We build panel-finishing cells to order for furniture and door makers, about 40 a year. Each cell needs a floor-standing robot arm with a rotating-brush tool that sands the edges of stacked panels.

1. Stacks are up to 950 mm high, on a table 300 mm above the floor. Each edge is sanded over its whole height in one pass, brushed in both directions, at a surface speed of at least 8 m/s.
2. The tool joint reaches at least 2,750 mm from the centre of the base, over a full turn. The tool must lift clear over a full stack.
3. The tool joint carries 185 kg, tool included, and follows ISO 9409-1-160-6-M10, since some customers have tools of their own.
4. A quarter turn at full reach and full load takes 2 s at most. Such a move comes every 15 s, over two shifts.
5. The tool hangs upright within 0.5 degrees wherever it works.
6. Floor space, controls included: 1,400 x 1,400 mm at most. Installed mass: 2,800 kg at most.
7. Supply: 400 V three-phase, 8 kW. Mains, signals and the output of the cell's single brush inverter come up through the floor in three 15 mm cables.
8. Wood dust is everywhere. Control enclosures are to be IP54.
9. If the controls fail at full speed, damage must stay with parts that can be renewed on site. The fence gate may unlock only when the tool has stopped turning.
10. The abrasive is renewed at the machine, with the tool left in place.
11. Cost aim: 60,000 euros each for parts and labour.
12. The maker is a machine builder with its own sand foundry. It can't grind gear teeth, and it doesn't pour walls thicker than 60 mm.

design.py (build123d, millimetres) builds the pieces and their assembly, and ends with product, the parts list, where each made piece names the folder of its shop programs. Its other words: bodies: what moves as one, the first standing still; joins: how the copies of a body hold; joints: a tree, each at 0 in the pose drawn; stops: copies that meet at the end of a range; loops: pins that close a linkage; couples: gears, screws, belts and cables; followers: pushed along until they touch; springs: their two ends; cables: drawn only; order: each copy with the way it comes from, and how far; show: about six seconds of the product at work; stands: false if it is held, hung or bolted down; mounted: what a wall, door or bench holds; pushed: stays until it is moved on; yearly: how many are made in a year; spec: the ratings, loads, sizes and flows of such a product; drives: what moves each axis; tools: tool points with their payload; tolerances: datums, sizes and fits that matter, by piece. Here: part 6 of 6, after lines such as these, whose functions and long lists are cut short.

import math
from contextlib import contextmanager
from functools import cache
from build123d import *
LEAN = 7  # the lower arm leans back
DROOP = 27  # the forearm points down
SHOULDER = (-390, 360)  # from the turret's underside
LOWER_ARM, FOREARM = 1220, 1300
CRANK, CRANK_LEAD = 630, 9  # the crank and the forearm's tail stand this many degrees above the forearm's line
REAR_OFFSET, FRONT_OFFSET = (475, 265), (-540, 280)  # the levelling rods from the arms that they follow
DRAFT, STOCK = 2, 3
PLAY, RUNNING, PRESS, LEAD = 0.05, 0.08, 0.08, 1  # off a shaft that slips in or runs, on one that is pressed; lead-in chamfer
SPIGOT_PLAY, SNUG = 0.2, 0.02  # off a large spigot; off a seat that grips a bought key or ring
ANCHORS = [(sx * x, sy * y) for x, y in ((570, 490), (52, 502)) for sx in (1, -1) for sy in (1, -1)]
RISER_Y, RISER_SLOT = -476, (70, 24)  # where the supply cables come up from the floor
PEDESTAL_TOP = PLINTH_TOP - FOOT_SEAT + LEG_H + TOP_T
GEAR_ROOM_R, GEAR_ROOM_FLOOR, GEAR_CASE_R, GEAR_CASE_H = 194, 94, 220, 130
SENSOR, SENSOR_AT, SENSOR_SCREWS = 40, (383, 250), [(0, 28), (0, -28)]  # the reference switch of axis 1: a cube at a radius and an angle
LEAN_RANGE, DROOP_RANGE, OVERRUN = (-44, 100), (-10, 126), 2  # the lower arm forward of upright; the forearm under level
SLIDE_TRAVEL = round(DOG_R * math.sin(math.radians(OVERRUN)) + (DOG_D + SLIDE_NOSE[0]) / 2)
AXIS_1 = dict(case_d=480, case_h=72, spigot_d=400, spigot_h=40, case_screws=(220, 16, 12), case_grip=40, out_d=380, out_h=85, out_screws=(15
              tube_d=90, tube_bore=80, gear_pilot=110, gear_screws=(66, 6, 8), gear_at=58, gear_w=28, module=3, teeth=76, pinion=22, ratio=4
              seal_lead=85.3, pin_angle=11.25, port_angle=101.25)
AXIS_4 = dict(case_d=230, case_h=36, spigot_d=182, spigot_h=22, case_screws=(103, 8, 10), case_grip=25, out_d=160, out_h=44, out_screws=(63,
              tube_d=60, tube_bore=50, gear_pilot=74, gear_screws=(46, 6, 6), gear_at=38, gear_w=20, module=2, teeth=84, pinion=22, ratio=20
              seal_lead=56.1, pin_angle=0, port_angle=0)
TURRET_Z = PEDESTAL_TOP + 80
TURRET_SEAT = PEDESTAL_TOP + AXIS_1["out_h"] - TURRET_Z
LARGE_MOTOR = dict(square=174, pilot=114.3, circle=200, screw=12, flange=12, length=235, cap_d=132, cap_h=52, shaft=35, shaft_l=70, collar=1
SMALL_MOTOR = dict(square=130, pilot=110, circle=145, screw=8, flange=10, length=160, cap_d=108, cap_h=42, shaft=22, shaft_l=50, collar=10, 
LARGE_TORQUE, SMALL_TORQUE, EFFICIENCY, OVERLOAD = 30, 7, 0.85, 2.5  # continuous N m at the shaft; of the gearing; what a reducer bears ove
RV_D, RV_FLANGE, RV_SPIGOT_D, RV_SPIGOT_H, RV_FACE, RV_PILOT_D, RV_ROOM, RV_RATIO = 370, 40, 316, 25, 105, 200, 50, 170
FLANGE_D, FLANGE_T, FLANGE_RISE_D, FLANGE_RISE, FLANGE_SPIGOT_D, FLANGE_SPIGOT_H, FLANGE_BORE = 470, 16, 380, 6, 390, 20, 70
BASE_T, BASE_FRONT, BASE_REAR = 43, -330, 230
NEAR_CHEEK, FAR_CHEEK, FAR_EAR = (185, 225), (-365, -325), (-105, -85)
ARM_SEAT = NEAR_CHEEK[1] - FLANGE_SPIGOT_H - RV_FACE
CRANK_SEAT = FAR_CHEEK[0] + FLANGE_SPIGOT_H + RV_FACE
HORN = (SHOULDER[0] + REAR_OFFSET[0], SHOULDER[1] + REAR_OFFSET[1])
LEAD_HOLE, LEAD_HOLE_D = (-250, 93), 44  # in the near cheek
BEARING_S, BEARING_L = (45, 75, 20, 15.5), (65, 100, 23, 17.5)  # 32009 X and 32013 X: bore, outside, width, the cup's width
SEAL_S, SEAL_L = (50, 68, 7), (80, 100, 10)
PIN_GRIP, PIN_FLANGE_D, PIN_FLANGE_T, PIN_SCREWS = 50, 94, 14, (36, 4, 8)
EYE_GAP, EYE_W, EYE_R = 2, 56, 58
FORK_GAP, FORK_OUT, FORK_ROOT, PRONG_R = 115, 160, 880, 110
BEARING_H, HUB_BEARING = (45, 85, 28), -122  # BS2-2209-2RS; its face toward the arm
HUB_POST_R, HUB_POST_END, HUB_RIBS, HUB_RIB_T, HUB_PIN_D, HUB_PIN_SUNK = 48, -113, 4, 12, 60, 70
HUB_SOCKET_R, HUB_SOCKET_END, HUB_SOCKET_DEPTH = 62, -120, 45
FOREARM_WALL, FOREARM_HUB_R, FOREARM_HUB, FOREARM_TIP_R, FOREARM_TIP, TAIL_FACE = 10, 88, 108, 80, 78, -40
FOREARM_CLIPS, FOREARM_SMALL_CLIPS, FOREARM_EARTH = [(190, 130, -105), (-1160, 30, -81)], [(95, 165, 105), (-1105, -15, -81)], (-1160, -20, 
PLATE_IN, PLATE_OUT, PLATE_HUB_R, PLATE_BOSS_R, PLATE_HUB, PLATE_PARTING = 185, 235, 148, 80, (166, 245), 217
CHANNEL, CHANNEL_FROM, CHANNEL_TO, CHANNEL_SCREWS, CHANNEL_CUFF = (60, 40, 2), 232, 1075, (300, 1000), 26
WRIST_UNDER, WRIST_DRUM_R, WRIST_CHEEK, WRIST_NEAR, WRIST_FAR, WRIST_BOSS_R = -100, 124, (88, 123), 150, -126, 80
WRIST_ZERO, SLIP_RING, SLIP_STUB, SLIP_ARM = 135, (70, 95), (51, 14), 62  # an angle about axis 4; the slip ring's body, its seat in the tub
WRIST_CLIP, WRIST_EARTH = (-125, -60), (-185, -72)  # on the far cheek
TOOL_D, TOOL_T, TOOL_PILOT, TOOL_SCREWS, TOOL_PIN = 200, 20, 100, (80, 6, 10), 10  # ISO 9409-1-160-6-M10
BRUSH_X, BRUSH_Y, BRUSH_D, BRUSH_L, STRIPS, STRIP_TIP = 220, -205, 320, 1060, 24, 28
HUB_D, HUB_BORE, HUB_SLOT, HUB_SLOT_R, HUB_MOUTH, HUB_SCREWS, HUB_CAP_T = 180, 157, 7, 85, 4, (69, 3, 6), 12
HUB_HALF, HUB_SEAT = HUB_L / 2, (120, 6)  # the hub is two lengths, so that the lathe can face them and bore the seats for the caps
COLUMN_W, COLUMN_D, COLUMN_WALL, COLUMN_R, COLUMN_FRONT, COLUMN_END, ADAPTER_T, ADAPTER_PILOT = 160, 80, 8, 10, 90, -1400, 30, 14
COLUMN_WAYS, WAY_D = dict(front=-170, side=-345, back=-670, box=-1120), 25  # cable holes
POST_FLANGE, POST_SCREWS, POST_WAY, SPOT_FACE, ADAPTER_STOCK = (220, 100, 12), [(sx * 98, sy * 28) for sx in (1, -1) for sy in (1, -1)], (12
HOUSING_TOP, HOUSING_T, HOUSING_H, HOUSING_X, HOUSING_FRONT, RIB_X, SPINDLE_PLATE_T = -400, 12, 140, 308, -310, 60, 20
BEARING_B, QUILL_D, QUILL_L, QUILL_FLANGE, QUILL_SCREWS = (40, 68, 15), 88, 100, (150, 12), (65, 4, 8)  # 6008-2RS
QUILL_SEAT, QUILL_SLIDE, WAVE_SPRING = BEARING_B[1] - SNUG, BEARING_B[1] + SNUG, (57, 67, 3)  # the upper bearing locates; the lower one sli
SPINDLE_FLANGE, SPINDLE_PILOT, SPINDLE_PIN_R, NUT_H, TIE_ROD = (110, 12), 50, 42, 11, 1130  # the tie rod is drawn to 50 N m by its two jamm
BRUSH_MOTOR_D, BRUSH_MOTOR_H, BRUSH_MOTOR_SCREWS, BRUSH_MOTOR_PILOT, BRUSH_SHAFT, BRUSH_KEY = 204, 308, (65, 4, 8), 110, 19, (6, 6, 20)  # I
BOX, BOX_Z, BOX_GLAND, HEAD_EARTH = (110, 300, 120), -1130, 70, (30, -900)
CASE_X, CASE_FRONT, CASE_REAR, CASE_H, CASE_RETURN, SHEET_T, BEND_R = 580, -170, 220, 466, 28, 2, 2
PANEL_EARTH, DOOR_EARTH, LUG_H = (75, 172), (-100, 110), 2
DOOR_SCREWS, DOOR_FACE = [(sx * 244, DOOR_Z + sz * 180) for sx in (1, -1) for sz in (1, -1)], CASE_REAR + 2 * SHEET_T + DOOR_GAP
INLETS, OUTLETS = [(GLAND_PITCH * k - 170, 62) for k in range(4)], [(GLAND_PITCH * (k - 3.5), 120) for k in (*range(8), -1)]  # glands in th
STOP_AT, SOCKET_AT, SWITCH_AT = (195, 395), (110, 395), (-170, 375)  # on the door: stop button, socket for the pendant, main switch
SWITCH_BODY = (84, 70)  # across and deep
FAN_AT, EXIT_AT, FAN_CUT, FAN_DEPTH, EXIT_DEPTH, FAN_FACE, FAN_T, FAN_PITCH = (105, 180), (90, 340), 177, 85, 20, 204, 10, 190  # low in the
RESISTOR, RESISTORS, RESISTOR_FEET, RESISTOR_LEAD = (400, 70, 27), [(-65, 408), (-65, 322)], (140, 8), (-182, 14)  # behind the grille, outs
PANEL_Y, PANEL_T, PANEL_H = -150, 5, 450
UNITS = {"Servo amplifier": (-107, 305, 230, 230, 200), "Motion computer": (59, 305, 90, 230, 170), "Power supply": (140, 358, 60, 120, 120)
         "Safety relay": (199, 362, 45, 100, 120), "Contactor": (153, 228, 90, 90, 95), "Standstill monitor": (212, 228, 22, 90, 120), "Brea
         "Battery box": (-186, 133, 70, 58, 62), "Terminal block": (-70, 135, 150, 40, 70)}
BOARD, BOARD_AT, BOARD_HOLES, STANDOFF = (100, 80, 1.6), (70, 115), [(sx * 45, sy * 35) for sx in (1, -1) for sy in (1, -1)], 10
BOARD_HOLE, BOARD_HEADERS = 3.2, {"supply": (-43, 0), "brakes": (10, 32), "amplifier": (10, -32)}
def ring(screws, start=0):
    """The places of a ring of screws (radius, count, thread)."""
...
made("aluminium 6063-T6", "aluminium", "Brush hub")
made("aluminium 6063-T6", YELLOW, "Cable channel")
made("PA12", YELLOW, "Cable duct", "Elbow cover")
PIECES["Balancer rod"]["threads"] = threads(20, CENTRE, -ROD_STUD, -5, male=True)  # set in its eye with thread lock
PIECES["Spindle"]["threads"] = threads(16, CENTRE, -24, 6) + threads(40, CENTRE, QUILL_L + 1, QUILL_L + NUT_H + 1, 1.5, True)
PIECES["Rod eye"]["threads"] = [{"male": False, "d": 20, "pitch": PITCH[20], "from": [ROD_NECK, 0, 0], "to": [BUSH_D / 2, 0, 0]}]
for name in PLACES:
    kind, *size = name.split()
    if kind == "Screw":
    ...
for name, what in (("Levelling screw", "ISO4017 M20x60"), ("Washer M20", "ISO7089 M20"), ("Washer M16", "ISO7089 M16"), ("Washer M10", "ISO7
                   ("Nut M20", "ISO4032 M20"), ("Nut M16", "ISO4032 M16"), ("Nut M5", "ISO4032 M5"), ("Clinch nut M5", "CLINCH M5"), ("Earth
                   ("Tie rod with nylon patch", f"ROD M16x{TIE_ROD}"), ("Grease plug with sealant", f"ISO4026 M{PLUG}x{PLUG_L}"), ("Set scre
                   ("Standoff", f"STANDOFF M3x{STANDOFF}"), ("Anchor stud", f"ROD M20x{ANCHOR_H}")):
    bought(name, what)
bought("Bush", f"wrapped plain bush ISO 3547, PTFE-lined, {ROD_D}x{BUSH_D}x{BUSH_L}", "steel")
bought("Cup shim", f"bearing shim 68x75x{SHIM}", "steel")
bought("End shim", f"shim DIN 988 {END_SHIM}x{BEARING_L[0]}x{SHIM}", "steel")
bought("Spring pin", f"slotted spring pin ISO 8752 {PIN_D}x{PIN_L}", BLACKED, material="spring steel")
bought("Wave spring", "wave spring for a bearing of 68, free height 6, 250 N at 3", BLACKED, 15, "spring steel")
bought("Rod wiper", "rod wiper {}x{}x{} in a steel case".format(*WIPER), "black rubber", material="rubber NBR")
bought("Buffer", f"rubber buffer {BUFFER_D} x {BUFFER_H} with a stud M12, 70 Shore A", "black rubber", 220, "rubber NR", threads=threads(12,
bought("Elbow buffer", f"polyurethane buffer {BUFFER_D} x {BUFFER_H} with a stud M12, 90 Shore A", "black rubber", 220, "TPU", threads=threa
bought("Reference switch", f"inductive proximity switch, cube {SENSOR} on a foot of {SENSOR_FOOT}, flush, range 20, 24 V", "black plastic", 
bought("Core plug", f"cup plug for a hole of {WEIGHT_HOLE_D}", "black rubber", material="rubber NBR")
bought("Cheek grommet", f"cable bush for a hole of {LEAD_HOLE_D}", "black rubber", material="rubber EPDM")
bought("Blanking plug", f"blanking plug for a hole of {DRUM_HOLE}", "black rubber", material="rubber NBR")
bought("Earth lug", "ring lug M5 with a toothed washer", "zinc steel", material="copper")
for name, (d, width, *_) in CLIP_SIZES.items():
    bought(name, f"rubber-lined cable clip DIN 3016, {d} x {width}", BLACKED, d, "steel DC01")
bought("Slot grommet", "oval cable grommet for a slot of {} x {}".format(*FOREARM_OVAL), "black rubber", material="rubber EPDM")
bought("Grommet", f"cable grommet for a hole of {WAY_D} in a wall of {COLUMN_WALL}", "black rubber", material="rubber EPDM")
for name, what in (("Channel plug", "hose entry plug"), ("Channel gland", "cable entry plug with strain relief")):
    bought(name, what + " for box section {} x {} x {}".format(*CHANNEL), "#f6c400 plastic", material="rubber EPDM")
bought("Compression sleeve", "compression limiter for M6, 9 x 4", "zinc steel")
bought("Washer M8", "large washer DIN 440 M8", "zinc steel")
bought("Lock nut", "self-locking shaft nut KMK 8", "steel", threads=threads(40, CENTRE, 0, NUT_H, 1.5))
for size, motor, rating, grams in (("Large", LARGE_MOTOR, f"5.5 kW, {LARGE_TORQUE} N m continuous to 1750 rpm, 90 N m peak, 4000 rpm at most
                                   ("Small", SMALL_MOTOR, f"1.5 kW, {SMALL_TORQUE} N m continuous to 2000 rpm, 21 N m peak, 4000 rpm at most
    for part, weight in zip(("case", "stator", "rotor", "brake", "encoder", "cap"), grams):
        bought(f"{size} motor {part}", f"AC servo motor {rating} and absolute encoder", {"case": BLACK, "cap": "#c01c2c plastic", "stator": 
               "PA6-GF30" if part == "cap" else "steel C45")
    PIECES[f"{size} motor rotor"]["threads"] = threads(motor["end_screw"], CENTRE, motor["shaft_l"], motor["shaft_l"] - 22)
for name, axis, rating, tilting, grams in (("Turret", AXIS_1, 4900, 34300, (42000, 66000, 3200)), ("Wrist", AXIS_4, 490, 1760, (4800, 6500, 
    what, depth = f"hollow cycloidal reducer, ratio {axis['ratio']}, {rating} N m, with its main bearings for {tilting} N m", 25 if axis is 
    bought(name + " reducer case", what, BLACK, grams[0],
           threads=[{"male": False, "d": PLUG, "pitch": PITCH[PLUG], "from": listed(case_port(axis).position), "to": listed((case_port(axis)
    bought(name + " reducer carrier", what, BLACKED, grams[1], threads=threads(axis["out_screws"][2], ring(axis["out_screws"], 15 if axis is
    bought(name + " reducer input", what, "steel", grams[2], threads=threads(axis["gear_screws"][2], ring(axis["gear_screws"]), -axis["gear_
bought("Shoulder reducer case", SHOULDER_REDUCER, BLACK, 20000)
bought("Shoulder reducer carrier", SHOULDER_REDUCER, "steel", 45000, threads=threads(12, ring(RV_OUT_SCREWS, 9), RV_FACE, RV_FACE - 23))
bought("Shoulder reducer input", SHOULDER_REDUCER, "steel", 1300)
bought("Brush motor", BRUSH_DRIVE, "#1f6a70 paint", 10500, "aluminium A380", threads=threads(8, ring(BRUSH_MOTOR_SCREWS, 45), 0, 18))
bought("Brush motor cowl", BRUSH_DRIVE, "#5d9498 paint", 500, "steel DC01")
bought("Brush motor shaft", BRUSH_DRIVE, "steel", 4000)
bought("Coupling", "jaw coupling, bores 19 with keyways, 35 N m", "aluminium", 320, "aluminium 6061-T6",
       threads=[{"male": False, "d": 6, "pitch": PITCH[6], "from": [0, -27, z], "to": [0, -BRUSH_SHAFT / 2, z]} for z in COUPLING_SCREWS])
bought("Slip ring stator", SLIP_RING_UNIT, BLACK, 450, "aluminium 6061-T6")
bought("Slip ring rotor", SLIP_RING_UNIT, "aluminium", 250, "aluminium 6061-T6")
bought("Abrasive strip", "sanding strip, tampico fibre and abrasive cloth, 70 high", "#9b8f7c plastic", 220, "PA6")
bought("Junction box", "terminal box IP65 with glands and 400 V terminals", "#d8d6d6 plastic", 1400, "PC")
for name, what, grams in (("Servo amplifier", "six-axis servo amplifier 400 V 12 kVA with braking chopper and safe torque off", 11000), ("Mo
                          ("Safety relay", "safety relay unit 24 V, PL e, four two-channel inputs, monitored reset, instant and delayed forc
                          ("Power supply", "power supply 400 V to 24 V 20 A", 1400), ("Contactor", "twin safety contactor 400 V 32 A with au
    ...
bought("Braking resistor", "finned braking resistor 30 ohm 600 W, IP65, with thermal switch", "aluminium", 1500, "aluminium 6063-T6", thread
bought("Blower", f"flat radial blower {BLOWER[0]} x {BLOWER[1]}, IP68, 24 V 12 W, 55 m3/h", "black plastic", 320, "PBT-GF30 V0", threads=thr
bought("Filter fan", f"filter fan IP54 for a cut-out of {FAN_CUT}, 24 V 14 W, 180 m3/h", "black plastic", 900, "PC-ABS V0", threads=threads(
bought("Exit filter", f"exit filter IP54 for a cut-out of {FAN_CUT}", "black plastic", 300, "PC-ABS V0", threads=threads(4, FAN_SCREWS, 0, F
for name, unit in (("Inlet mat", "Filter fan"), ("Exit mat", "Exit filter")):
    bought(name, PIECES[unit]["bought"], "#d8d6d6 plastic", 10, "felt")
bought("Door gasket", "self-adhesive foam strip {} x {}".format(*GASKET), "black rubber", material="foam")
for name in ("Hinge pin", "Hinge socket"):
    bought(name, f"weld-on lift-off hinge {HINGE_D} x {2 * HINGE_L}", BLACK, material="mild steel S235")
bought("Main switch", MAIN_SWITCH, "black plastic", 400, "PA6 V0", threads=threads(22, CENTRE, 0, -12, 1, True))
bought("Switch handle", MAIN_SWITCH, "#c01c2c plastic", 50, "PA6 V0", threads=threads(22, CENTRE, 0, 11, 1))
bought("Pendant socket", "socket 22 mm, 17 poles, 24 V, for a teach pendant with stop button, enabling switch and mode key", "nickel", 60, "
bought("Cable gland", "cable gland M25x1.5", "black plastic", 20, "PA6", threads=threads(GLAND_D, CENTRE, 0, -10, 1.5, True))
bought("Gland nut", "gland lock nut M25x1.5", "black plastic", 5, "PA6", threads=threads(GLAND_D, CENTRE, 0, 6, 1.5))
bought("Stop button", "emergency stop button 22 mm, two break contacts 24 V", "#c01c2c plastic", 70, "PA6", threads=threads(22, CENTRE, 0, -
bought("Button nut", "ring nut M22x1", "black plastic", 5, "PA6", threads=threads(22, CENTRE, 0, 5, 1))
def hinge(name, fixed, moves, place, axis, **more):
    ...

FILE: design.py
# The ranges are the controller's limits; the stop of axis 1 and the buffers of axes 2 and 3 stand behind them. It also keeps lower arm and forearm within ELBOW_RANGE,
# behind which two more buffers stand, and the head off pedestal, plinth and floor.
JOINTS = [hinge("axis 1", "base", "turret", AXIS_1_AT, UP, range=[-180, 180]),
          hinge("axis 2", "turret", "lower arm", ARM_AT, LEFT, range=[LEAN + end for end in LEAN_RANGE]),
          hinge("axis 3", "turret", "crank", CRANK_AT, LEFT, range=[end - DROOP for end in DROOP_RANGE], after={"axis 2": 68}),
          {**hinge("stop slide", "base", "slide", SLIDE_AT, (1, 0, 0), range=[-SLIDE_TRAVEL, SLIDE_TRAVEL]), "type": "slide"},
          hinge("elbow", "lower arm", "forearm", ELBOW_AT, LEFT), hinge("elbow plate", "lower arm", "elbow plate", ELBOW_AT, LEFT), hinge("wrist pivot", "forearm", "wrist", WRIST_AT, LEFT),
          *(hinge(rod, pivots[0][0], rod, pivots[0][1], LEFT) for rod, _, pivots in RODS.values()),
          hinge("axis 4", "wrist", "head", HEAD_AT, UP, range=[-360, 360]),
          hinge("trunnions", "turret", "drum", DRUM_AT, LEFT),
          {**hinge("balancer", "drum", "rod", ROD_AT, z_of(DRUM_AT)), "type": "slide"},
          *(hinge(f"brush {k + 1}", "head", f"brush {k + 1}", HEAD_AT * Pos(*at), UP) for k, at in enumerate(BRUSHES)),
          hinge("gear 1", "base", "gear 1", AXIS_1_AT, UP), hinge("rotor 1", "base", "rotor 1", AXIS_1_AT * Pos(*MOTOR_1), UP),
          hinge("rotor 2", "turret", "rotor 2", ARM_AT, LEFT), hinge("rotor 3", "turret", "rotor 3", CRANK_AT, LEFT),
          hinge("gear 4", "wrist", "gear 4", AXIS_4_AT, UP), hinge("rotor 4", "wrist", "rotor 4", AXIS_4_AT * Pos(*MOTOR_4), UP)]
LOOPS = [{"between": [rod, pivots[1][0]], "at": listed(pivots[1][1].position), "axis": listed(LEFT)} for rod, _, pivots in RODS.values()]
LOOPS += [{"between": ["rod", "lower arm"], "at": listed(LUG_AT.position), "axis": listed(LEFT)}]
COUPLES = [{"follows": f"rotor {n}", "drive": f"axis {n}", "ratio": -RV_RATIO, "between": [f"Shoulder reducer input-{n - 1}", f"Shoulder reducer case-{n - 1}"], "unit": True} for n in (2, 3)]
for n, name, axis in ((1, "Turret", AXIS_1), (4, "Wrist", AXIS_4)):
    COUPLES += [{"follows": f"gear {n}", "drive": f"axis {n}", "ratio": axis["ratio"], "between": [name + " reducer input-1", name + " reducer carrier-1"], "unit": True},
                {"follows": f"rotor {n}", "drive": f"gear {n}", "ratio": -axis["teeth"] / axis["pinion"], "between": [name + " pinion-1", name + " gear-1"]}]


def drive(number, size, copy, torque, speed):
    """torque: the motor's, times the ratio."""
    rated = 10 * math.floor(torque * EFFICIENCY / 10)
    return {"joint": f"axis {number}", "by": [f"{size} motor stator-{copy}", f"{size} motor rotor-{copy}"], "rated": rated, "peak": round(OVERLOAD * rated), "speed": speed, "brake": True}


def overall(axis):
    return axis["ratio"] * axis["teeth"] / axis["pinion"]


# Axis 2 holds 5,200 N m times the sine of its lean with the full load. The balancer takes 1,400 of them at 45 degrees and 3,300 at 90, and leaves the motor 2,400 at most.
# "rated" holds up to 60 degrees a second, and on average over a cycle; "speed" is reached in short moves between the passes.
DRIVES = [drive(1, "Large", 1, LARGE_TORQUE * overall(AXIS_1), 140), *(drive(n, "Large", n, LARGE_TORQUE * RV_RATIO, 140) for n in (2, 3)), drive(4, "Small", 1, SMALL_TORQUE * overall(AXIS_4), 305)]
DRIVES += [{"joint": f"brush {n}", "by": [f"Brush motor-{n}", f"Brush motor shaft-{n}"], "rated": 12, "peak": 25, "speed": 3600} for n in (1, 2)]


def way(body, frame, *points):
    return [(body, (frame * Pos(*point)).position, None) for point in points]


def straight(body, frame, start, end):
    """Through a gland or a grommet."""
    points = way(body, frame, start, end)
    return [(body, point, (points[1][1] - points[0][1]).normalized()) for _, point, _ in points]


def clipped(link, k, sense, shift=Vector()):
    """Through a clip, along its Y or against it, and so far beside its middle."""
    name, place = CLIPS[link][k]
    return [(body_of(link), (place * Pos(clip_middle(name))).position + shift, Plane(place).y_dir * sense)]


def through_slot(k, sense, x, z, slant):
    """Out of a grommet of the forearm, or into it; slant: toward the rear on the way out."""
    slot = Plane(FOREARM_AT * SLOTS_AT[k].location)
    return [("forearm", slot.from_local_coords((x, 0, -5)) + LEFT * z, (slot.z_dir + slot.x_dir * slant).normalized() * sense)]


def backward(points):
    return [(body, point, held and -held) for body, point, held in points[::-1]]


def cable(d, *ways, finish="black rubber"):
    points = [point for part in ways for point in part]
    legs = [(b[1] - a[1]).normalized() for a, b in zip(points, points[1:])]
    headings = [(a + b).normalized() for a, b in zip(legs[:1] + legs, legs + legs[-1:])]
    return {"d": d, "finish": finish, "through": [[body, [round(v, 1) for v in point], listed(held or heading)] for (body, point, held), heading in zip(points, headings)]}


def in_case(*points):
    return way("base", CASE_AT, *points)


def terminal(name, dx, dz):
    """The last stretch of a lead to the lid of a unit in the controller."""
    x, z, _, _, depth = UNITS[name]
    return in_case((x + dx, PANEL_Y + depth + 30, z + dz), (x + dx, PANEL_Y + depth, z + dz))


def header(use):
    """The last stretch of a lead to a terminal of the brake board."""
    x, z = BOARD_HEADERS[use]
    return in_case(*((BOARD_AT[0] - x, PANEL_Y + out, BOARD_AT[1] + z) for out in (60, 17)))


def to_door(z, at, behind):
    """Past the hinges at a height, with slack for the door's swing, to the back of a fitting."""
    return in_case((-120, 150, z), (-205, 160, z + 12), (-190, 200, z + 20), (at[0] - 45, DOOR_FACE - behind - 30, at[1] - 35), (at[0], DOOR_FACE - behind - 22, at[1] - 4), (at[0], DOOR_FACE - behind, at[1]))


def plug(body, place, motor, which):
    x, y, z = motor_plugs(motor)[which]
    return way(body, place, (x, y - 35, z), (x, y, z))


def from_amplifier(k):
    (x, y), roof = OUTLETS[k], CASE_H + 2 * SHEET_T
    return terminal("Servo amplifier", 24 * k - 70, 65 - 45 * (k % 2))[::-1] + straight("base", CASE_AT, (x, y, roof - 15), (x, y, roof + 35))


def up_the_tube(k):
    x, y = ring((24, 7), 200)[k]
    return way("base", AXIS_1_AT, (x, y + 25, -330), (x, y, -GEAR_CASE_H - 50)) + way("turret", AXIS_1_AT, (x, y, -100), (x, y, TURRET_Z + BASE_T - PEDESTAL_TOP))


def inlet(k):
    """Through a gland in the front wall, and up into the terminal block."""
    (x, z), (_, middle, _, height, _) = INLETS[k], UNITS["Terminal block"]
    end = 25 * k - 110
    return straight("base", CASE_AT, (x, CASE_FRONT - 35, z), (x, PANEL_Y - 5, z)) + in_case(((x + end) / 2, PANEL_Y + 40, z + 10), (end, PANEL_Y + 52, middle - height / 2))


def supply(k):
    x = 20 * (k - 1)
    return way("base", Pos(), (x, RISER_Y, 1), (x, RISER_Y, 200), (x, RISER_Y, 410), (x - 4, -425, 468), (INLETS[k + 1][0] + 10, -300, 492)) + inlet(k + 1)


def along_forearm(z):
    return way("forearm", FOREARM_AT, (-290, 195, z), (-520, 165, z), (-830, 55, z))


MOTORS = [PLACES["Large motor case"][k] for k in range(3)] + PLACES["Small motor case"]
GREY, CREAM, EARTH = "#8d9092 plastic", "#d9d2c4 plastic", "#7fa82e plastic"
# Three cables come from the cell to the terminal block: mains, signals, and the output of its brush inverter. The cell's fuses lie ahead of them.
# The main switch parts both 400 V feeds; only their incoming terminals, under a cover of their own, stay live.
# Mains: 400 V three-phase, 5 x 4 mm2 -> main switch, poles 1 to 3 -> breaker 25 A -> twin contactor -> servo amplifier (90 A peak an axis); breaker -> power supply, 24 V 20 A.
# Braking: the amplifier's chopper -> two resistors one above the other, 15 ohm and 1,200 W, which take 43 kW for a stop and 7 kJ every 15 s, and stay under 110 C in the blower's air; their thermal switches go back in the same leads.
# 24 V: motion computer (2.5 A), the amplifier's logic (1 A), fan and blower (1.1 A), safety relay and standstill monitor (0.9 A with the contactor's coils) and through the relay the brake board (4.8 A, fused).
# Stopping: the safety relay reads, on two channels each, the button on the door, the pendant's stop and enabling switch, and by the signal cable the cell's stop buttons and its guard door.
# At once it tells computer and brush inverter to brake. After 0.8 s it takes the torque off the amplifier, and drops the contactor and the brake board's supply; after 3 s, that of the inverter.
# It frees the guard's lock only when the standstill monitor, which reads the voltage that the coasting brush motors induce, finds both at rest.
# It reads the contactor's auxiliary contacts back, and closes again only on the reset button outside the guard. The brake board is fed only while the servos are on, so that no single fault opens a brake.
# Motors of axes 1 to 4: amplifier -> a power cable each (4 x 4 mm2, wrist 4 x 1.5), with a pair for its 24 V 1.2 A brake, which the brake board switches through the amplifier's plug.
# Encoders: 5 V and data from the amplifier, 6 V from the battery box, a cable each. Reference switch: 24 V from the computer, which checks the mastering of axis 1 whenever the turret's lug passes it.
# Brush motors: 400 V 4 A -> main switch, poles 4 to 6 -> terminal block -> brush cable -> slip ring on axis 4 -> junction box on the head -> a lead to each, one with two phases crossed.
# A pair brings their thermal switches back to the inverter by way of the main switch's early-break contact, so that the inverter is off before the poles part.
# Earth: terminal block -> a lug on the panel of the welded case and one on the door; a core to each motor; wrist -> a lug on the forearm; junction box -> a lug on the head.
SWITCH_BACK = DOOR_FACE - SHEET_T - SWITCH_BODY[1]


def to_switch(dx, dz):
    """The last stretch of a lead to the back of the main switch."""
    return in_case(*((SWITCH_AT[0] + dx, SWITCH_BACK - out, SWITCH_AT[1] + dz) for out in (28, 0)))


def to_wall(k):
    """Through the panel, to the bush of a resistor or the blower."""
    x, z = WALL_WAYS[k]
    return in_case((x, -60, z), (x, PANEL_Y + 10, z), (x, CASE_FRONT + SHEET_T + 4, z))


CABLES = [*(cable(15, supply(k), finish=CREAM) for k in range(3)),
          cable(10, terminal("Terminal block", -50, 0)[::-1], in_case((-190, 60, 130), (-240, 125, 220), (-222, 100, 330)), to_switch(-24, 10)),
          cable(10, terminal("Breaker", -15, -20)[::-1], in_case((60, 40, 60), (-150, 90, 90), (-222, 140, 220), (-205, 112, 305)), to_switch(-16, -16)),
          *(cable(10, terminal("Terminal block", 18 * k - 10, 8)[::-1], in_case((18 * k - 140, 60 + 14 * k, 165), (20 * k - 200, 112 + 10 * k, 225), (22 * k - 172, 92 + 10 * k, 318)), to_switch(4 + 20 * k, 16 - 26 * k)) for k in range(2)),
          cable(6, terminal("Terminal block", 28, -8)[::-1], in_case((60, 15, 135), (190, 25, 165)), terminal("Standstill monitor", 0, -25)),
          cable(5, terminal("Standstill monitor", 0, 25)[::-1], in_case((218, 30, 305)), terminal("Safety relay", 12, 3)),
          cable(10, terminal("Breaker", 0, 20)[::-1], terminal("Contactor", 7, -25)), cable(6, terminal("Breaker", 20, 20)[::-1], in_case((235, 30, 220)), terminal("Power supply", 10, -40)),
          cable(10, terminal("Contactor", -20, 20)[::-1], in_case((100, 75, 245)), terminal("Servo amplifier", 90, -60)),
          *(cable(8, terminal("Servo amplifier", -95, z - UNITS["Servo amplifier"][1] - 12)[::-1], in_case((-245, 70, z)), to_wall(k)) for k, (_, z) in enumerate(RESISTORS)),
          cable(4, terminal("Power supply", 12, 0)[::-1], in_case((215, 50, 375), (250, 10, 365)), to_wall(2)),
          cable(5, terminal("Terminal block", 45, 8)[::-1], in_case((10, 60, 160)), terminal("Motion computer", 0, -80)),
          cable(6, terminal("Terminal block", 58, 8)[::-1], in_case((80, 40, 165), (195, 40, 270)), terminal("Safety relay", -8, -35)),
          cable(4, terminal("Terminal block", 64, -8)[::-1], in_case((25, -65, 160), (PANEL_EARTH[0] - 22, PANEL_Y + 14, PANEL_EARTH[1]), (PANEL_EARTH[0] - 5, PANEL_Y + 2.1, PANEL_EARTH[1])), finish=EARTH),
          cable(4, terminal("Terminal block", -25, -8)[::-1], in_case((-170, 80, 70), (-205, 170, 90), (DOOR_EARTH[0] - 22, DOOR_FACE - 14, DOOR_EARTH[1] - 2), (DOOR_EARTH[0] - 5, DOOR_FACE - 4.1, DOOR_EARTH[1])), finish=EARTH),
          cable(5, terminal("Power supply", -15, 40)[::-1], in_case((110, 55, 395)), terminal("Motion computer", 20, 80)),
          cable(5, terminal("Power supply", -15, 20)[::-1], in_case((90, 90, 372)), terminal("Servo amplifier", 100, 55)),
          cable(6, terminal("Power supply", 12, 40)[::-1], terminal("Safety relay", 0, 36)),
          cable(4, terminal("Power supply", -15, 0)[::-1], in_case((80, 100, 290), (-120, 150, 240), (-205, 160, 225), (-170, 200, 205), (FAN_AT[0] - 130, DOOR_FACE - 30, FAN_AT[1]), (FAN_AT[0] - (FAN_CUT - 3) / 2, DOOR_FACE - 30, FAN_AT[1]))),
          cable(5, terminal("Safety relay", 8, 20)[::-1], in_case((150, 100, 330)), to_door(290, STOP_AT, 40)),

          cable(6, terminal("Safety relay", -8, 20)[::-1], in_case((140, 100, 310)), to_door(270, SOCKET_AT, 25)),
          cable(5, terminal("Motion computer", 20, -10)[::-1], to_door(255, (SOCKET_AT[0] - 6, SOCKET_AT[1]), 25)),
          cable(5, terminal("Safety relay", 8, -35)[::-1], terminal("Contactor", 35, 25)),
          cable(5, terminal("Safety relay", -8, 0)[::-1], in_case((150, 55, 345)), terminal("Motion computer", 20, 25)),
          cable(5, terminal("Safety relay", 8, -15)[::-1], in_case((130, 85, 300)), terminal("Servo amplifier", 100, -30)),
          cable(6, terminal("Safety relay", -8, -15)[::-1], in_case((165, 50, 260), (118, 0, 150)), header("supply")),
          cable(5, terminal("Motion computer", -25, 0)[::-1], terminal("Servo amplifier", 100, 0)),
          cable(4, terminal("Battery box", 0, 10)[::-1], in_case((-186, 60, 160)), terminal("Servo amplifier", -80, -95)),
          cable(8, header("brakes")[::-1], in_case((30, 60, 160)), terminal("Servo amplifier", 65, -95)),
          cable(6, header("amplifier")[::-1], in_case((0, 70, 120)), terminal("Servo amplifier", 35, -95)),
          cable(14, from_amplifier(0), way("base", Pos(), (-250, 60, 1010), (-270, -130, 1090)), plug("base", MOTORS[0], LARGE_MOTOR, 0)),
          cable(9, from_amplifier(1), way("base", Pos(), (-60, 20, 975), (-75, -110, 1020)), plug("base", MOTORS[0], LARGE_MOTOR, 1))]
for k, (d, dy, dz) in enumerate(((14, 0, 0), (9, 14, 12))):
    CABLES += [cable(d, from_amplifier(2 + k), up_the_tube(1 + k), way("turret", SIDE, (-35, 80 + dy / 2, 78 + dz), (-95, 70 + dy / 2, 130 + dz / 2)), clipped("turret", 2, -1, UP * (dy - 7)),
                     way("turret", SIDE, (-222, 68 + dy, 146), (LEAD_HOLE[0], LEAD_HOLE[1] - 7 + dy, NEAR_CHEEK[0]), (LEAD_HOLE[0] - 2, LEAD_HOLE[1] - 7 + dy, NEAR_CHEEK[1] + 5), (-280, 98 + dy, 295 + dz), (-350, 140 + dy, 380 + 5 * dz)),
                     plug("turret", MOTORS[1], LARGE_MOTOR, k)),
               cable(d, from_amplifier(4 + k), up_the_tube(4 + k), way("turret", SIDE, (40, 95 + dy, -85), (115, 70 + dy, -160)), clipped("turret", 1, -1, UP * (dy - 7)), way("turret", SIDE, (148, 56 + dy, -320), (70, 62 + dy, -400 - dz), (-150, 85 + dy, -440 - dz), (-350, 150, -540 - 5 * dz)),
                     plug("turret", MOTORS[2], LARGE_MOTOR, k))]
for k, (d, dz) in enumerate(((18, 5), (10, -9.5))):
    beside = LEFT * dz
    CABLES += [cable(d, from_amplifier(6 + k), up_the_tube((6, 0)[k]), way("turret", SIDE, (-40, 112, -55 + dz), (-110, 90, -122 + dz)), clipped("turret", 0, 1, beside),
                     way("turret", SIDE, (-310, 112, -135 + dz), (-450, 215, -137 + dz), (-520, 350, -137 + dz)), way("lower arm", ARM_AT, (115, 95, -137 + dz), (250, -45, -137 + dz)), clipped("lower arm", 0, -1, beside), clipped("lower arm", 1, -1, beside),
                     way("lower arm", ARM_AT, (930, -105, -165 + dz), (1080, -200, -165 + dz)), way("forearm", FOREARM_AT, (190, -50, -145 + dz)), clipped("forearm", 0, -1, beside),
                     way("forearm", FOREARM_AT, (235, 245, -118 + dz), (315, 280, -55 + dz)), through_slot(0, -1, 10, dz, 0.15), way("forearm", FOREARM_AT, (240, 112, dz - 4), (0, 160, dz - 8)), along_forearm(dz - 8),
                     way("forearm", FOREARM_AT, (-945, 35, dz - 4)), through_slot(2, 1, -18, dz, -0.9), way("forearm", FOREARM_AT, (-1085, 98, -50 + dz)), clipped("forearm", 1, -1, beside),
                     way("wrist", WRIST_AT, (-30, 150, -150 + dz), (-140, 215 + 20 * k, -215 + dz)), plug("wrist", MOTORS[3], SMALL_MOTOR, k))]
CONDUIT = (backward(inlet(0)[:1]) + way("base", Pos(), (-195, -268, 488), (-255, -262, 508), (-300, -243, 570), (-320, -226, 690)) + clipped("controller", 0, 1)
           + way("base", Pos(), (-322, -205, 925), (-305, -125, 965), (-290, 60, 950)))
HOSE = way("turret", SIDE, (50, 395, 246), (50, 450, 252), (62, 545, 324), (88, 650, 332)) + way("rear rod", REAR_ROD_AT, (CHANNEL_FROM - CHANNEL_CUFF - 25, 0, CHANNEL_Z), (CHANNEL_FROM + 10, 0, CHANNEL_Z))
WRIST_LOOP = [(85, 50, -140), (-10, 10, -205), (-65, -30, -170)]  # across the wrist's pivot, so that the joint bends it and doesn't pull
CABLES += [cable(38, CONDUIT, finish="#a89e8e plastic"), cable(30, HOSE, finish=GREY),  # two hoses, and the brush cable that runs through them: it is gripped on both sides of each joint
           cable(16, backward(inlet(0)), CONDUIT[1:], way("base", Pos(), (-285, 135, 935)), clipped("controller", 1, -1), way("base", Pos(), (-130, 182, 950), (-55, 130, 1030)),
                 up_the_tube(3), way("turret", SIDE, (25, 100, 70), (40, 150, 160), (52, 235, 222)), clipped("turret", 3, -1), HOSE,
                 way("rear rod", REAR_ROD_AT, (650, 0, CHANNEL_Z)), straight("rear rod", REAR_ROD_AT, (CHANNEL_TO - 30, 0, CHANNEL_Z), (CHANNEL_TO + CHANNEL_CUFF, 0, CHANNEL_Z)), way("rear rod", REAR_ROD_AT, (1185, 5, 70)),
                 way("elbow plate", PLATE_AT, (440, 335, 345), (345, 275, 310), (290, 175, 258)), clipped("elbow plate", 0, 1), way("elbow plate", PLATE_AT, (105, 78, 248), (48, 80, 248)), clipped("elbow plate", 1, 1),
                 way("elbow plate", PLATE_AT, (8, 205, 236), (0, 310, 200), (60, 390, 160)), way("forearm", FOREARM_AT, (285, 265, 135), (200, 192, 118)), clipped("forearm", 2, 1),
                 way("forearm", FOREARM_AT, (35, 225, 122), (15, 300, 85), (-15, 300, 25)), through_slot(1, -1, 0, 6, 0.5), way("forearm", FOREARM_AT, (-140, 190, 12)), along_forearm(18),
                 way("forearm", FOREARM_AT, (-935, 22, 16)), through_slot(2, 1, 28, 6, 0), way("forearm", FOREARM_AT, (-990, 145, -50), (-1000, 90, -112), (-1040, 20, -104)), clipped("forearm", 3, -1),
                 way("wrist", WRIST_AT, *WRIST_LOOP), clipped("wrist", 0, -1), way("wrist", WRIST_AT, (-195, 10, -140), (-205, 120, -115), (-235, 190, -45)), straight("wrist", SLIP_RING_AT, (0, 0, SLIP_RING[1] + 36), (0, 0, SLIP_RING[1] + 16))),
           cable(4, way("forearm", FOREARM_AT, (FOREARM_EARTH[0] - 5, FOREARM_EARTH[1], FOREARM_EARTH[2] - 2.1), (-1185, -24, -108)), way("wrist", WRIST_AT, *((x, y - 20, z - 8) for x, y, z in WRIST_LOOP[1:]), (-135, -80, -152),
                 (WRIST_EARTH[0] + 5, WRIST_EARTH[1], WRIST_FAR + STOCK - 2.1)), finish=EARTH),
           cable(16, terminal("Motion computer", -20, 80)[::-1], in_case((-60, 95, 415)), straight("base", CASE_AT, *((*OUTLETS[8], CASE_H + z) for z in (-11, 39))),  # the reference switch's lead, in its hose
                 way("base", Pos(), (-225, 105, 1100), (-255, 20, 1290)), clipped("pedestal top", 1, -1), way("base", Pos(), (-430, -105, 1335), (-520, -190, 1290), (-552, -275, 1345), (-500, -315, 1435), (-400, -325, 1465)),
                 clipped("pedestal top", 0, -1), way("base", AXIS_1_AT * SENSOR_SEAT, (0, -55, 20), (0, -SENSOR / 2, 20))),
           cable(16, way("head", SLIP_RING_AT, (0, 0, -SLIP_STUB[1])),
                 way("head", HEAD_AT, (0, 0, 20), (0, 0, -90), (0, 22, -150)), straight("head", HEAD_AT, *((0, COLUMN_FRONT + y, COLUMN_WAYS["front"]) for y in (-12, 10))),
                 way("head", HEAD_AT, (0, 140, -205), (0, 140, -300), (0, 118, -560), (0, 122, -640)), straight("head", HEAD_AT, *((0, COLUMN_REAR + y, COLUMN_WAYS["back"]) for y in (-10, 14))),
                 way("head", HEAD_AT, (0, 300, -680), (0, 350, -800), (0, 350, -1280), (0, 295, -1385), (0, COLUMN_REAR + BOX_GLAND, -1340), (0, COLUMN_REAR + BOX_GLAND, BOX_Z - BOX[1] / 2 - 20))),
           cable(4, way("head", HEAD_AT, (HEAD_EARTH[0], COLUMN_REAR + 25, BOX_Z + BOX[1] / 2), (HEAD_EARTH[0], COLUMN_REAR + 12, HEAD_EARTH[1] - 35), (HEAD_EARTH[0], COLUMN_REAR + 2.1, HEAD_EARTH[1] - 5)), finish=EARTH)]
CABLES += [cable(10, way("head", HEAD_AT, (5.2 * side, COLUMN_REAR, COLUMN_WAYS["box"]), (5.2 * side, COLUMN_REAR - 14, COLUMN_WAYS["box"]), (14 * side, 122, -1080), (25 * side, 125, -1000), (20 * side, 130, -390),
                         ((COLUMN_W / 2 - 12) * side, 130, COLUMN_WAYS["side"] - 1), ((COLUMN_W / 2 + 12) * side, 130, COLUMN_WAYS["side"]),
                         (200 * side, 90, -320), (325 * side, -50, -280), ((BRUSH_X + 117) * side, BRUSH_Y + 105, -280), ((BRUSH_X + 117) * side, BRUSH_Y + 74, -280))) for side in (1, -1)]


def fits(seat, *features):
    """The drawing's sizes: the face on which a piece seats, and the rounds that locate its mates, each (a point on its axis, diameter, band, zone of its position).
    The first round is the datum for the others."""
    rounds = [{"at": listed(at), "d": d, "size": size, "ra": 1.6, **({"position": zone[0]} if zone else {})} for at, d, size, *zone in features]
    return {"general": "ISO 2768-mK", "datums": [listed(seat), listed(features[0][0])], "features": rounds}


def rod_fits(length, rise=0):
    return fits((48, 0, EYE_W / 2), ((0, 0, 0), BEARING_S[1], "H7"), ((length, 0, rise), BEARING_S[1], "H7", CENTRES))


def journal(name, bearing):
    return fits((PIN_FLANGE_D / 2 - 3, 0, 0), ((0, 0, end_of(name) - 30), bearing[0], "h6"))


CENTRES = 0.2
IN_LINE = 0.1  # for bores on one axis, and for the motor pilots: with the play of pilot and spigot, the gears keep 0.07 to 0.33 of backlash
ACROSS = 0.12  # for the shoulder's bores that are cut from a casting's other side: the play of the reducers' spigots takes that up before they are screwed down
K5 = [0, 0.013]  # the upper limit of k5 on journals of 30 to 50, and never under size
TOLERANCES = {"Pedestal top": fits((235, 0, 0), ((0, 0, -20), AXIS_1["spigot_d"], "H8"), ((*MOTOR_1, 4 - GEAR_CASE_H), LARGE_MOTOR["pilot"], "H7", IN_LINE)),
              "Turret": fits((SHOULDER[0] - 225, SHOULDER[1], NEAR_CHEEK[1]), ((*SHOULDER, sum(NEAR_CHEEK) / 2), FLANGE_SPIGOT_D, "H8"), ((*SHOULDER, sum(FAR_CHEEK) / 2), FLANGE_SPIGOT_D, "H8", ACROSS),
                             ((*HORN, PLATE_PARTING), SEAL_S[0], "H7", CENTRES), ((0, TURRET_SEAT - 2, 0), AXIS_1["out_d"], "H8")),
              "Shoulder flange": fits((220, 0, 0), ((0, 0, FLANGE_T + FLANGE_RISE - 4), LARGE_MOTOR["pilot"], "H7"), ((0, 0, -FLANGE_SPIGOT_H - 2), RV_PILOT_D - PLAY, "h7", IN_LINE / 2),
                                      ((0, 0, -FLANGE_SPIGOT_H / 2), FLANGE_SPIGOT_D - SPIGOT_PLAY, "h8", IN_LINE)),
              "Lower arm": fits((-190, 0, ARM_SEAT), ((0, 0, ARM_SEAT - 15), RV_SPIGOT_D, "H8"), *(((LOWER_ARM, 0, side * (FORK_OUT - 20)), SEAL_L[0], "H7", CENTRES) for side in (1, -1)),
                                ((0, 0, HUB_POST_END + 30), HUB_PIN_D, "H7", ACROSS)),
              "Crank": fits((-190, 0, CRANK_SEAT), ((0, 0, CRANK_SEAT + 15), RV_SPIGOT_D, "H8"), ((0, 0, HUB_SOCKET_END - 15), BEARING_H[1], "H7", ACROSS), ((CRANK, 0, CRANK_SEAT + 25), SEAL_S[0], "H7", CENTRES)),
              "Forearm": fits((70, 0, FOREARM_HUB), *(((0, 0, side * (FOREARM_HUB - 25)), BEARING_L[1], "H7") for side in (1, -1)),
                              *(((-FOREARM, 0, side * (FOREARM_TIP - 25)), BEARING_L[1], "H7", CENTRES) for side in (1, -1)), ((*TAIL, TAIL_FACE + 25), SEAL_S[0], "H7", CENTRES)),
              "Elbow plate": fits((0, 70, PLATE_HUB[1]), *(((0, 0, PLATE_MIDDLE + side * 20), BEARING_L[1], "H7") for side in (1, -1)), *(((*at, PLATE_PARTING), SEAL_S[0], "H7", CENTRES) for at in (REAR_OFFSET, FRONT_OFFSET))),
              "Wrist": fits(AXIS_4_SEAT.from_local_coords((110, 20, 0)), (AXIS_4_SEAT.from_local_coords((0, 0, -10)), AXIS_4["spigot_d"], "H8"),
                            (AXIS_4_SEAT.from_local_coords((*MOTOR_4, 4 - AXIS_4["motor_at"])), SMALL_MOTOR["pilot"], "H7", IN_LINE),
                            *(((0, 0, z), SEAL_L[0], "H7", CENTRES) for z in (WRIST_NEAR - 20, WRIST_FAR + 20)), ((*FRONT_OFFSET, WRIST_HORN_FACE - 25), SEAL_S[0], "H7", CENTRES)),
              "Push rod": rod_fits(LOWER_ARM, PUSH_HIGH - PUSH_LOW), "Rear rod": rod_fits(LOWER_ARM), "Front rod": rod_fits(FOREARM),
              "Pivot pin": journal("pivot pin", BEARING_S), "Elbow shaft": journal("elbow shaft", BEARING_L), "Wrist shaft": journal("wrist shaft", BEARING_L),
              "Quill": fits((60, 20, QUILL_FLANGE[1]), ((0, 0, QUILL_L - 8), QUILL_SEAT, "H7"), ((0, 0, 8), QUILL_SLIDE, "H7")),
              "Hub pin": fits((HUB_PIN_D / 2 + 2, 0, 0), ((0, 0, -30), HUB_PIN_D + PRESS, "h6"), ((0, 0, 20), BEARING_H[0], K5, 0.02)),
              "Spindle": fits((40, 15, -16), ((0, 0, QUILL_L / 2), BEARING_B[0], K5), ((0, 0, -20), SPINDLE_PILOT - PLAY, "h7", 0.03), ((0, 0, SPINDLE_END - 2), BRUSH_SHAFT, "h6", 0.03)),
              "Brush hub": fits((80, 0, HUB_HALF), ((0, 0, HUB_HALF - 3), HUB_SEAT[0], "H7")),
              "Top cap": fits((80, 10, -HUB_CAP_T), ((0, 0, -HUB_CAP_T - 2), 2 * CAP_SPIGOT, "h7"), ((0, 0, -4), SPINDLE_PILOT, "H7", 0.05)),
              # The head's three plates are welded first, and then faced and bored in line from above in one set-up, but for the quills' seats, which are faced from below.
              "Head adapter": fits((-90, 0, ADAPTER_T), ((0, 0, ADAPTER_T - 6), TOOL_PILOT, "H8")),
              "Motor plate": fits((BRUSH_X + 75, BRUSH_Y, HOUSING_T - SPOT_FACE), *(((*at, 4), BRUSH_MOTOR_PILOT, "H7", *zone) for at, zone in zip(BRUSHES, ((), (IN_LINE,))))),
              "Spindle plate": fits((BRUSH_X + 52, BRUSH_Y + 10, SPOT_FACE), *(((*at, 12), QUILL_D, "H7", *zone) for at, zone in zip(BRUSHES, ((), (IN_LINE,))))),
              "together": [["Crank", "Counterweight"]]}

product = {
    "name": "Brush-sanding robot arm on a pedestal",
    "yearly": 40,
    "pieces": PIECES,
    "bodies": BODIES,
    "joins": JOINS,
    "joints": JOINTS,
    "loops": LOOPS,
    "couples": COUPLES,
    "drives": DRIVES,
    "tools": [{"on": "Tool flange-1", "at": listed(HEAD_AT.position), "payload_kg": 185}],
    "springs": [{"copy": piece + "-1", "from": ["drum", listed(PLACES[piece][0].position)], "to": ["rod", listed((PISTON_AT * Pos(0, 0, -sizes["raised"])).position)]} for piece, sizes in SPRINGS.items()],
    "followers": [{"joint": "stop slide", "between": ["Stop slide-1", "Turret-1"], "pushed": True}],
    "stops": [{"joint": "stop slide", "at": side * SLIDE_TRAVEL, "between": [f"Crush tube-{k + 1}", "Pedestal top-1"]} for k, side in enumerate((1, -1))],
    "cables": CABLES,
    "order": STEPS[0],
    "show": [{"move": {"axis 1": -25, "axis 2": 42, "axis 3": -17, "brush 1": 720, "brush 2": -720}, "seconds": 1.4},
             {"move": {"axis 1": 5, "axis 2": 36, "axis 3": -14, "axis 4": -30, "brush 1": 1800, "brush 2": -1800}, "seconds": 1.3, "steady": True},
             {"move": {"axis 1": 30, "axis 2": 45, "axis 3": -18, "axis 4": 35, "brush 1": 2520, "brush 2": -2520}, "seconds": 1},
             {"move": {"axis 1": 22, "axis 2": 72, "axis 3": -30, "axis 4": 45, "brush 1": 3600, "brush 2": -3600}, "seconds": 1.3, "steady": True},
             {"move": {"axis 1": 0, "axis 2": 0, "axis 3": 0, "axis 4": 0, "brush 1": 4320, "brush 2": -4320}, "seconds": 1.5}],
    "tolerances": TOLERANCES,
    "stands": False,
    "mounted": ["Floor plate-1", *(f"Anchor stud-{k + 1}" for k in range(len(ANCHORS)))],
    "spec": {"grams": 2140000, "volts": 400, "watts": 8000},  # arm, pedestal and controller 1600 kg; plinth 400 and head 140 are estimates
}
